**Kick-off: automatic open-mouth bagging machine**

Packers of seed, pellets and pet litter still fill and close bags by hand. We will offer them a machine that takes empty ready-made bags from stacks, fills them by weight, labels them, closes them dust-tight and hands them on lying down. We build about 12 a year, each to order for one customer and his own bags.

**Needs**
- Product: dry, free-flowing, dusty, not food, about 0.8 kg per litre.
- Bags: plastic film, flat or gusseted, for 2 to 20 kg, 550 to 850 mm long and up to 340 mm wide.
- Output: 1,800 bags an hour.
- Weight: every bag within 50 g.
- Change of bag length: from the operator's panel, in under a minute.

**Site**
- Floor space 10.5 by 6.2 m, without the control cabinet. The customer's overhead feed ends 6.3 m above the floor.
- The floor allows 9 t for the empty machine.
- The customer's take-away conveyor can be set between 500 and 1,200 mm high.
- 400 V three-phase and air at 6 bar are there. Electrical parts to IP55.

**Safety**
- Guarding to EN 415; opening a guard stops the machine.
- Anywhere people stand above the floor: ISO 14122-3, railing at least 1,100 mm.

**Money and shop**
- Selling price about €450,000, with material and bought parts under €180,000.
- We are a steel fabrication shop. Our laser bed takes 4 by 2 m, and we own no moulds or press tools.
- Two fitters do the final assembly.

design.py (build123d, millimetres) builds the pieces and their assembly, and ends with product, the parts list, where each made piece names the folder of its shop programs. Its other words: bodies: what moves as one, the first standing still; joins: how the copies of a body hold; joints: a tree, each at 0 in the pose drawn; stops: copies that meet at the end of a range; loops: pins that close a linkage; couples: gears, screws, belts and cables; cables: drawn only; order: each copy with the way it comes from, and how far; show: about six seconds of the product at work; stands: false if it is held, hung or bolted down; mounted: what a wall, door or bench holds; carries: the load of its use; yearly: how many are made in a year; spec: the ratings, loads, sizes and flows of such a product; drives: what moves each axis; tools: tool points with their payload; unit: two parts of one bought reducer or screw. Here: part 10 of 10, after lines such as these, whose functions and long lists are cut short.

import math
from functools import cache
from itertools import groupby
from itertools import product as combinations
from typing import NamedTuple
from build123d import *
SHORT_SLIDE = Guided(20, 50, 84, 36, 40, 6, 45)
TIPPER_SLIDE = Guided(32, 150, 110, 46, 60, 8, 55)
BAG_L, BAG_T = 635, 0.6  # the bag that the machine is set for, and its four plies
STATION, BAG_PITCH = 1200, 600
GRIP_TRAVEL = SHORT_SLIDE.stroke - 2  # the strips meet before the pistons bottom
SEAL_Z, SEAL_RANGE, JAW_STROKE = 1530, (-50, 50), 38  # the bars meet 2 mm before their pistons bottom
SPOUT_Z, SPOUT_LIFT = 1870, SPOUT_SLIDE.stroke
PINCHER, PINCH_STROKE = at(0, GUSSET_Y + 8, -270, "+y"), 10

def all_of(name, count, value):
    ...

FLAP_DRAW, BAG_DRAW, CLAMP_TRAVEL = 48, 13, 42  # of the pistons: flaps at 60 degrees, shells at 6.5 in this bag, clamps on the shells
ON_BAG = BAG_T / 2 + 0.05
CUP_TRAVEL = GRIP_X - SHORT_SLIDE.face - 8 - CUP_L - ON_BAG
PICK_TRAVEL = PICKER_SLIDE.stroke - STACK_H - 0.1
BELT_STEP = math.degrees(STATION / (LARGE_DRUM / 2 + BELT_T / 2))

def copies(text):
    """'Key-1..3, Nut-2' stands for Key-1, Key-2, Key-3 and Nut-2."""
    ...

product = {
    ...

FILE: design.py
    "show": [
        # set the heights, bring up the stacks, start dosing, raise the spouts, and reach for a bag on each stack
        {"move": {"belt lift": -10, "seal height": -10, "stack drum 1": 90, "stack drum 2": -90, "spout lift": SPOUT_LIFT} | all_of("dosing drum", 2, -540) | all_of("picker", 2, PICK_TRAVEL), "seconds": 1.2},
        # the placer stands the last pair up, and the transfer takes it and the filled bags
        {"move": all_of("picker", 2, 0) | all_of("dosing gate", 2, SHORT_SLIDE.stroke) | all_of("holder", 2, CUP_TRAVEL) | all_of("grip", 12, GRIP_TRAVEL - ON_BAG) | {"placer crank": 180}, "seconds": 0.7},
        # one station on
        {"move": all_of("support drum", 4, BELT_STEP) | all_of("slat drive", 2, -360) | {"support drum 1": -BELT_STEP, "transfer": STATION, "placer crank": 0, "lane drum": 660, "pinch drive": -1300, "discharge drum": 660}, "seconds": 1.2},
        # open the mouths and lower the spouts into them; level the filled bags, and tip the sealed ones
        {"move": all_of("opener", 2, CUP_TRAVEL) | all_of("gusset slide", 4, 10) | all_of("presser", 2, SHORT_SLIDE.stroke - 5.1) | {"tipper": TIPPER_SLIDE.stroke}, "seconds": 0.4},
        {"move": all_of("opener", 2, 0) | all_of("holder", 2, 0) | all_of("presser", 2, 0) | {"spout lift": 0, "tipper": 0, "turning drum": 90}, "seconds": 0.5},
        # the bars seal while the transfer returns; then clamp and fill
        {"move": all_of("jaw", 8, JAW_STROKE - ON_BAG) | all_of("gusset jaw", 4, PINCH_STROKE - BAG_T) | all_of("grip", 12, 0), "seconds": 0.2},
        {"move": {"transfer": 0, "belt lift": 0, "seal height": 0, "exit lift": -TIPPER_SLIDE.stroke, "discharge drum": 1320}, "seconds": 1.2},
        {"move": {"shell piston 1": -BAG_DRAW, "shell piston 3": -BAG_DRAW} | all_of("bag clamp", 4, CLAMP_TRAVEL) | all_of("jaw", 8, 0) | all_of("flap piston", 4, -FLAP_DRAW), "seconds": 0.3},
    ],
    "mounted": copies("Body foot-1..6, Column foot-1..4, Leg foot-1..2, Levelling foot-1..4, Pedestal foot-1, Short foot-1..4"),  # anchored to the floor
    "stands": False,
    "spec": {
        "grams": 7_450_000,
        "size": [5525, 9347, 5670],
        "volts": 400,
        "watts": 22_000,
        "ip": 55,
        "hot": dict.fromkeys(copies("Heater-1..8"), 160),
    },
}
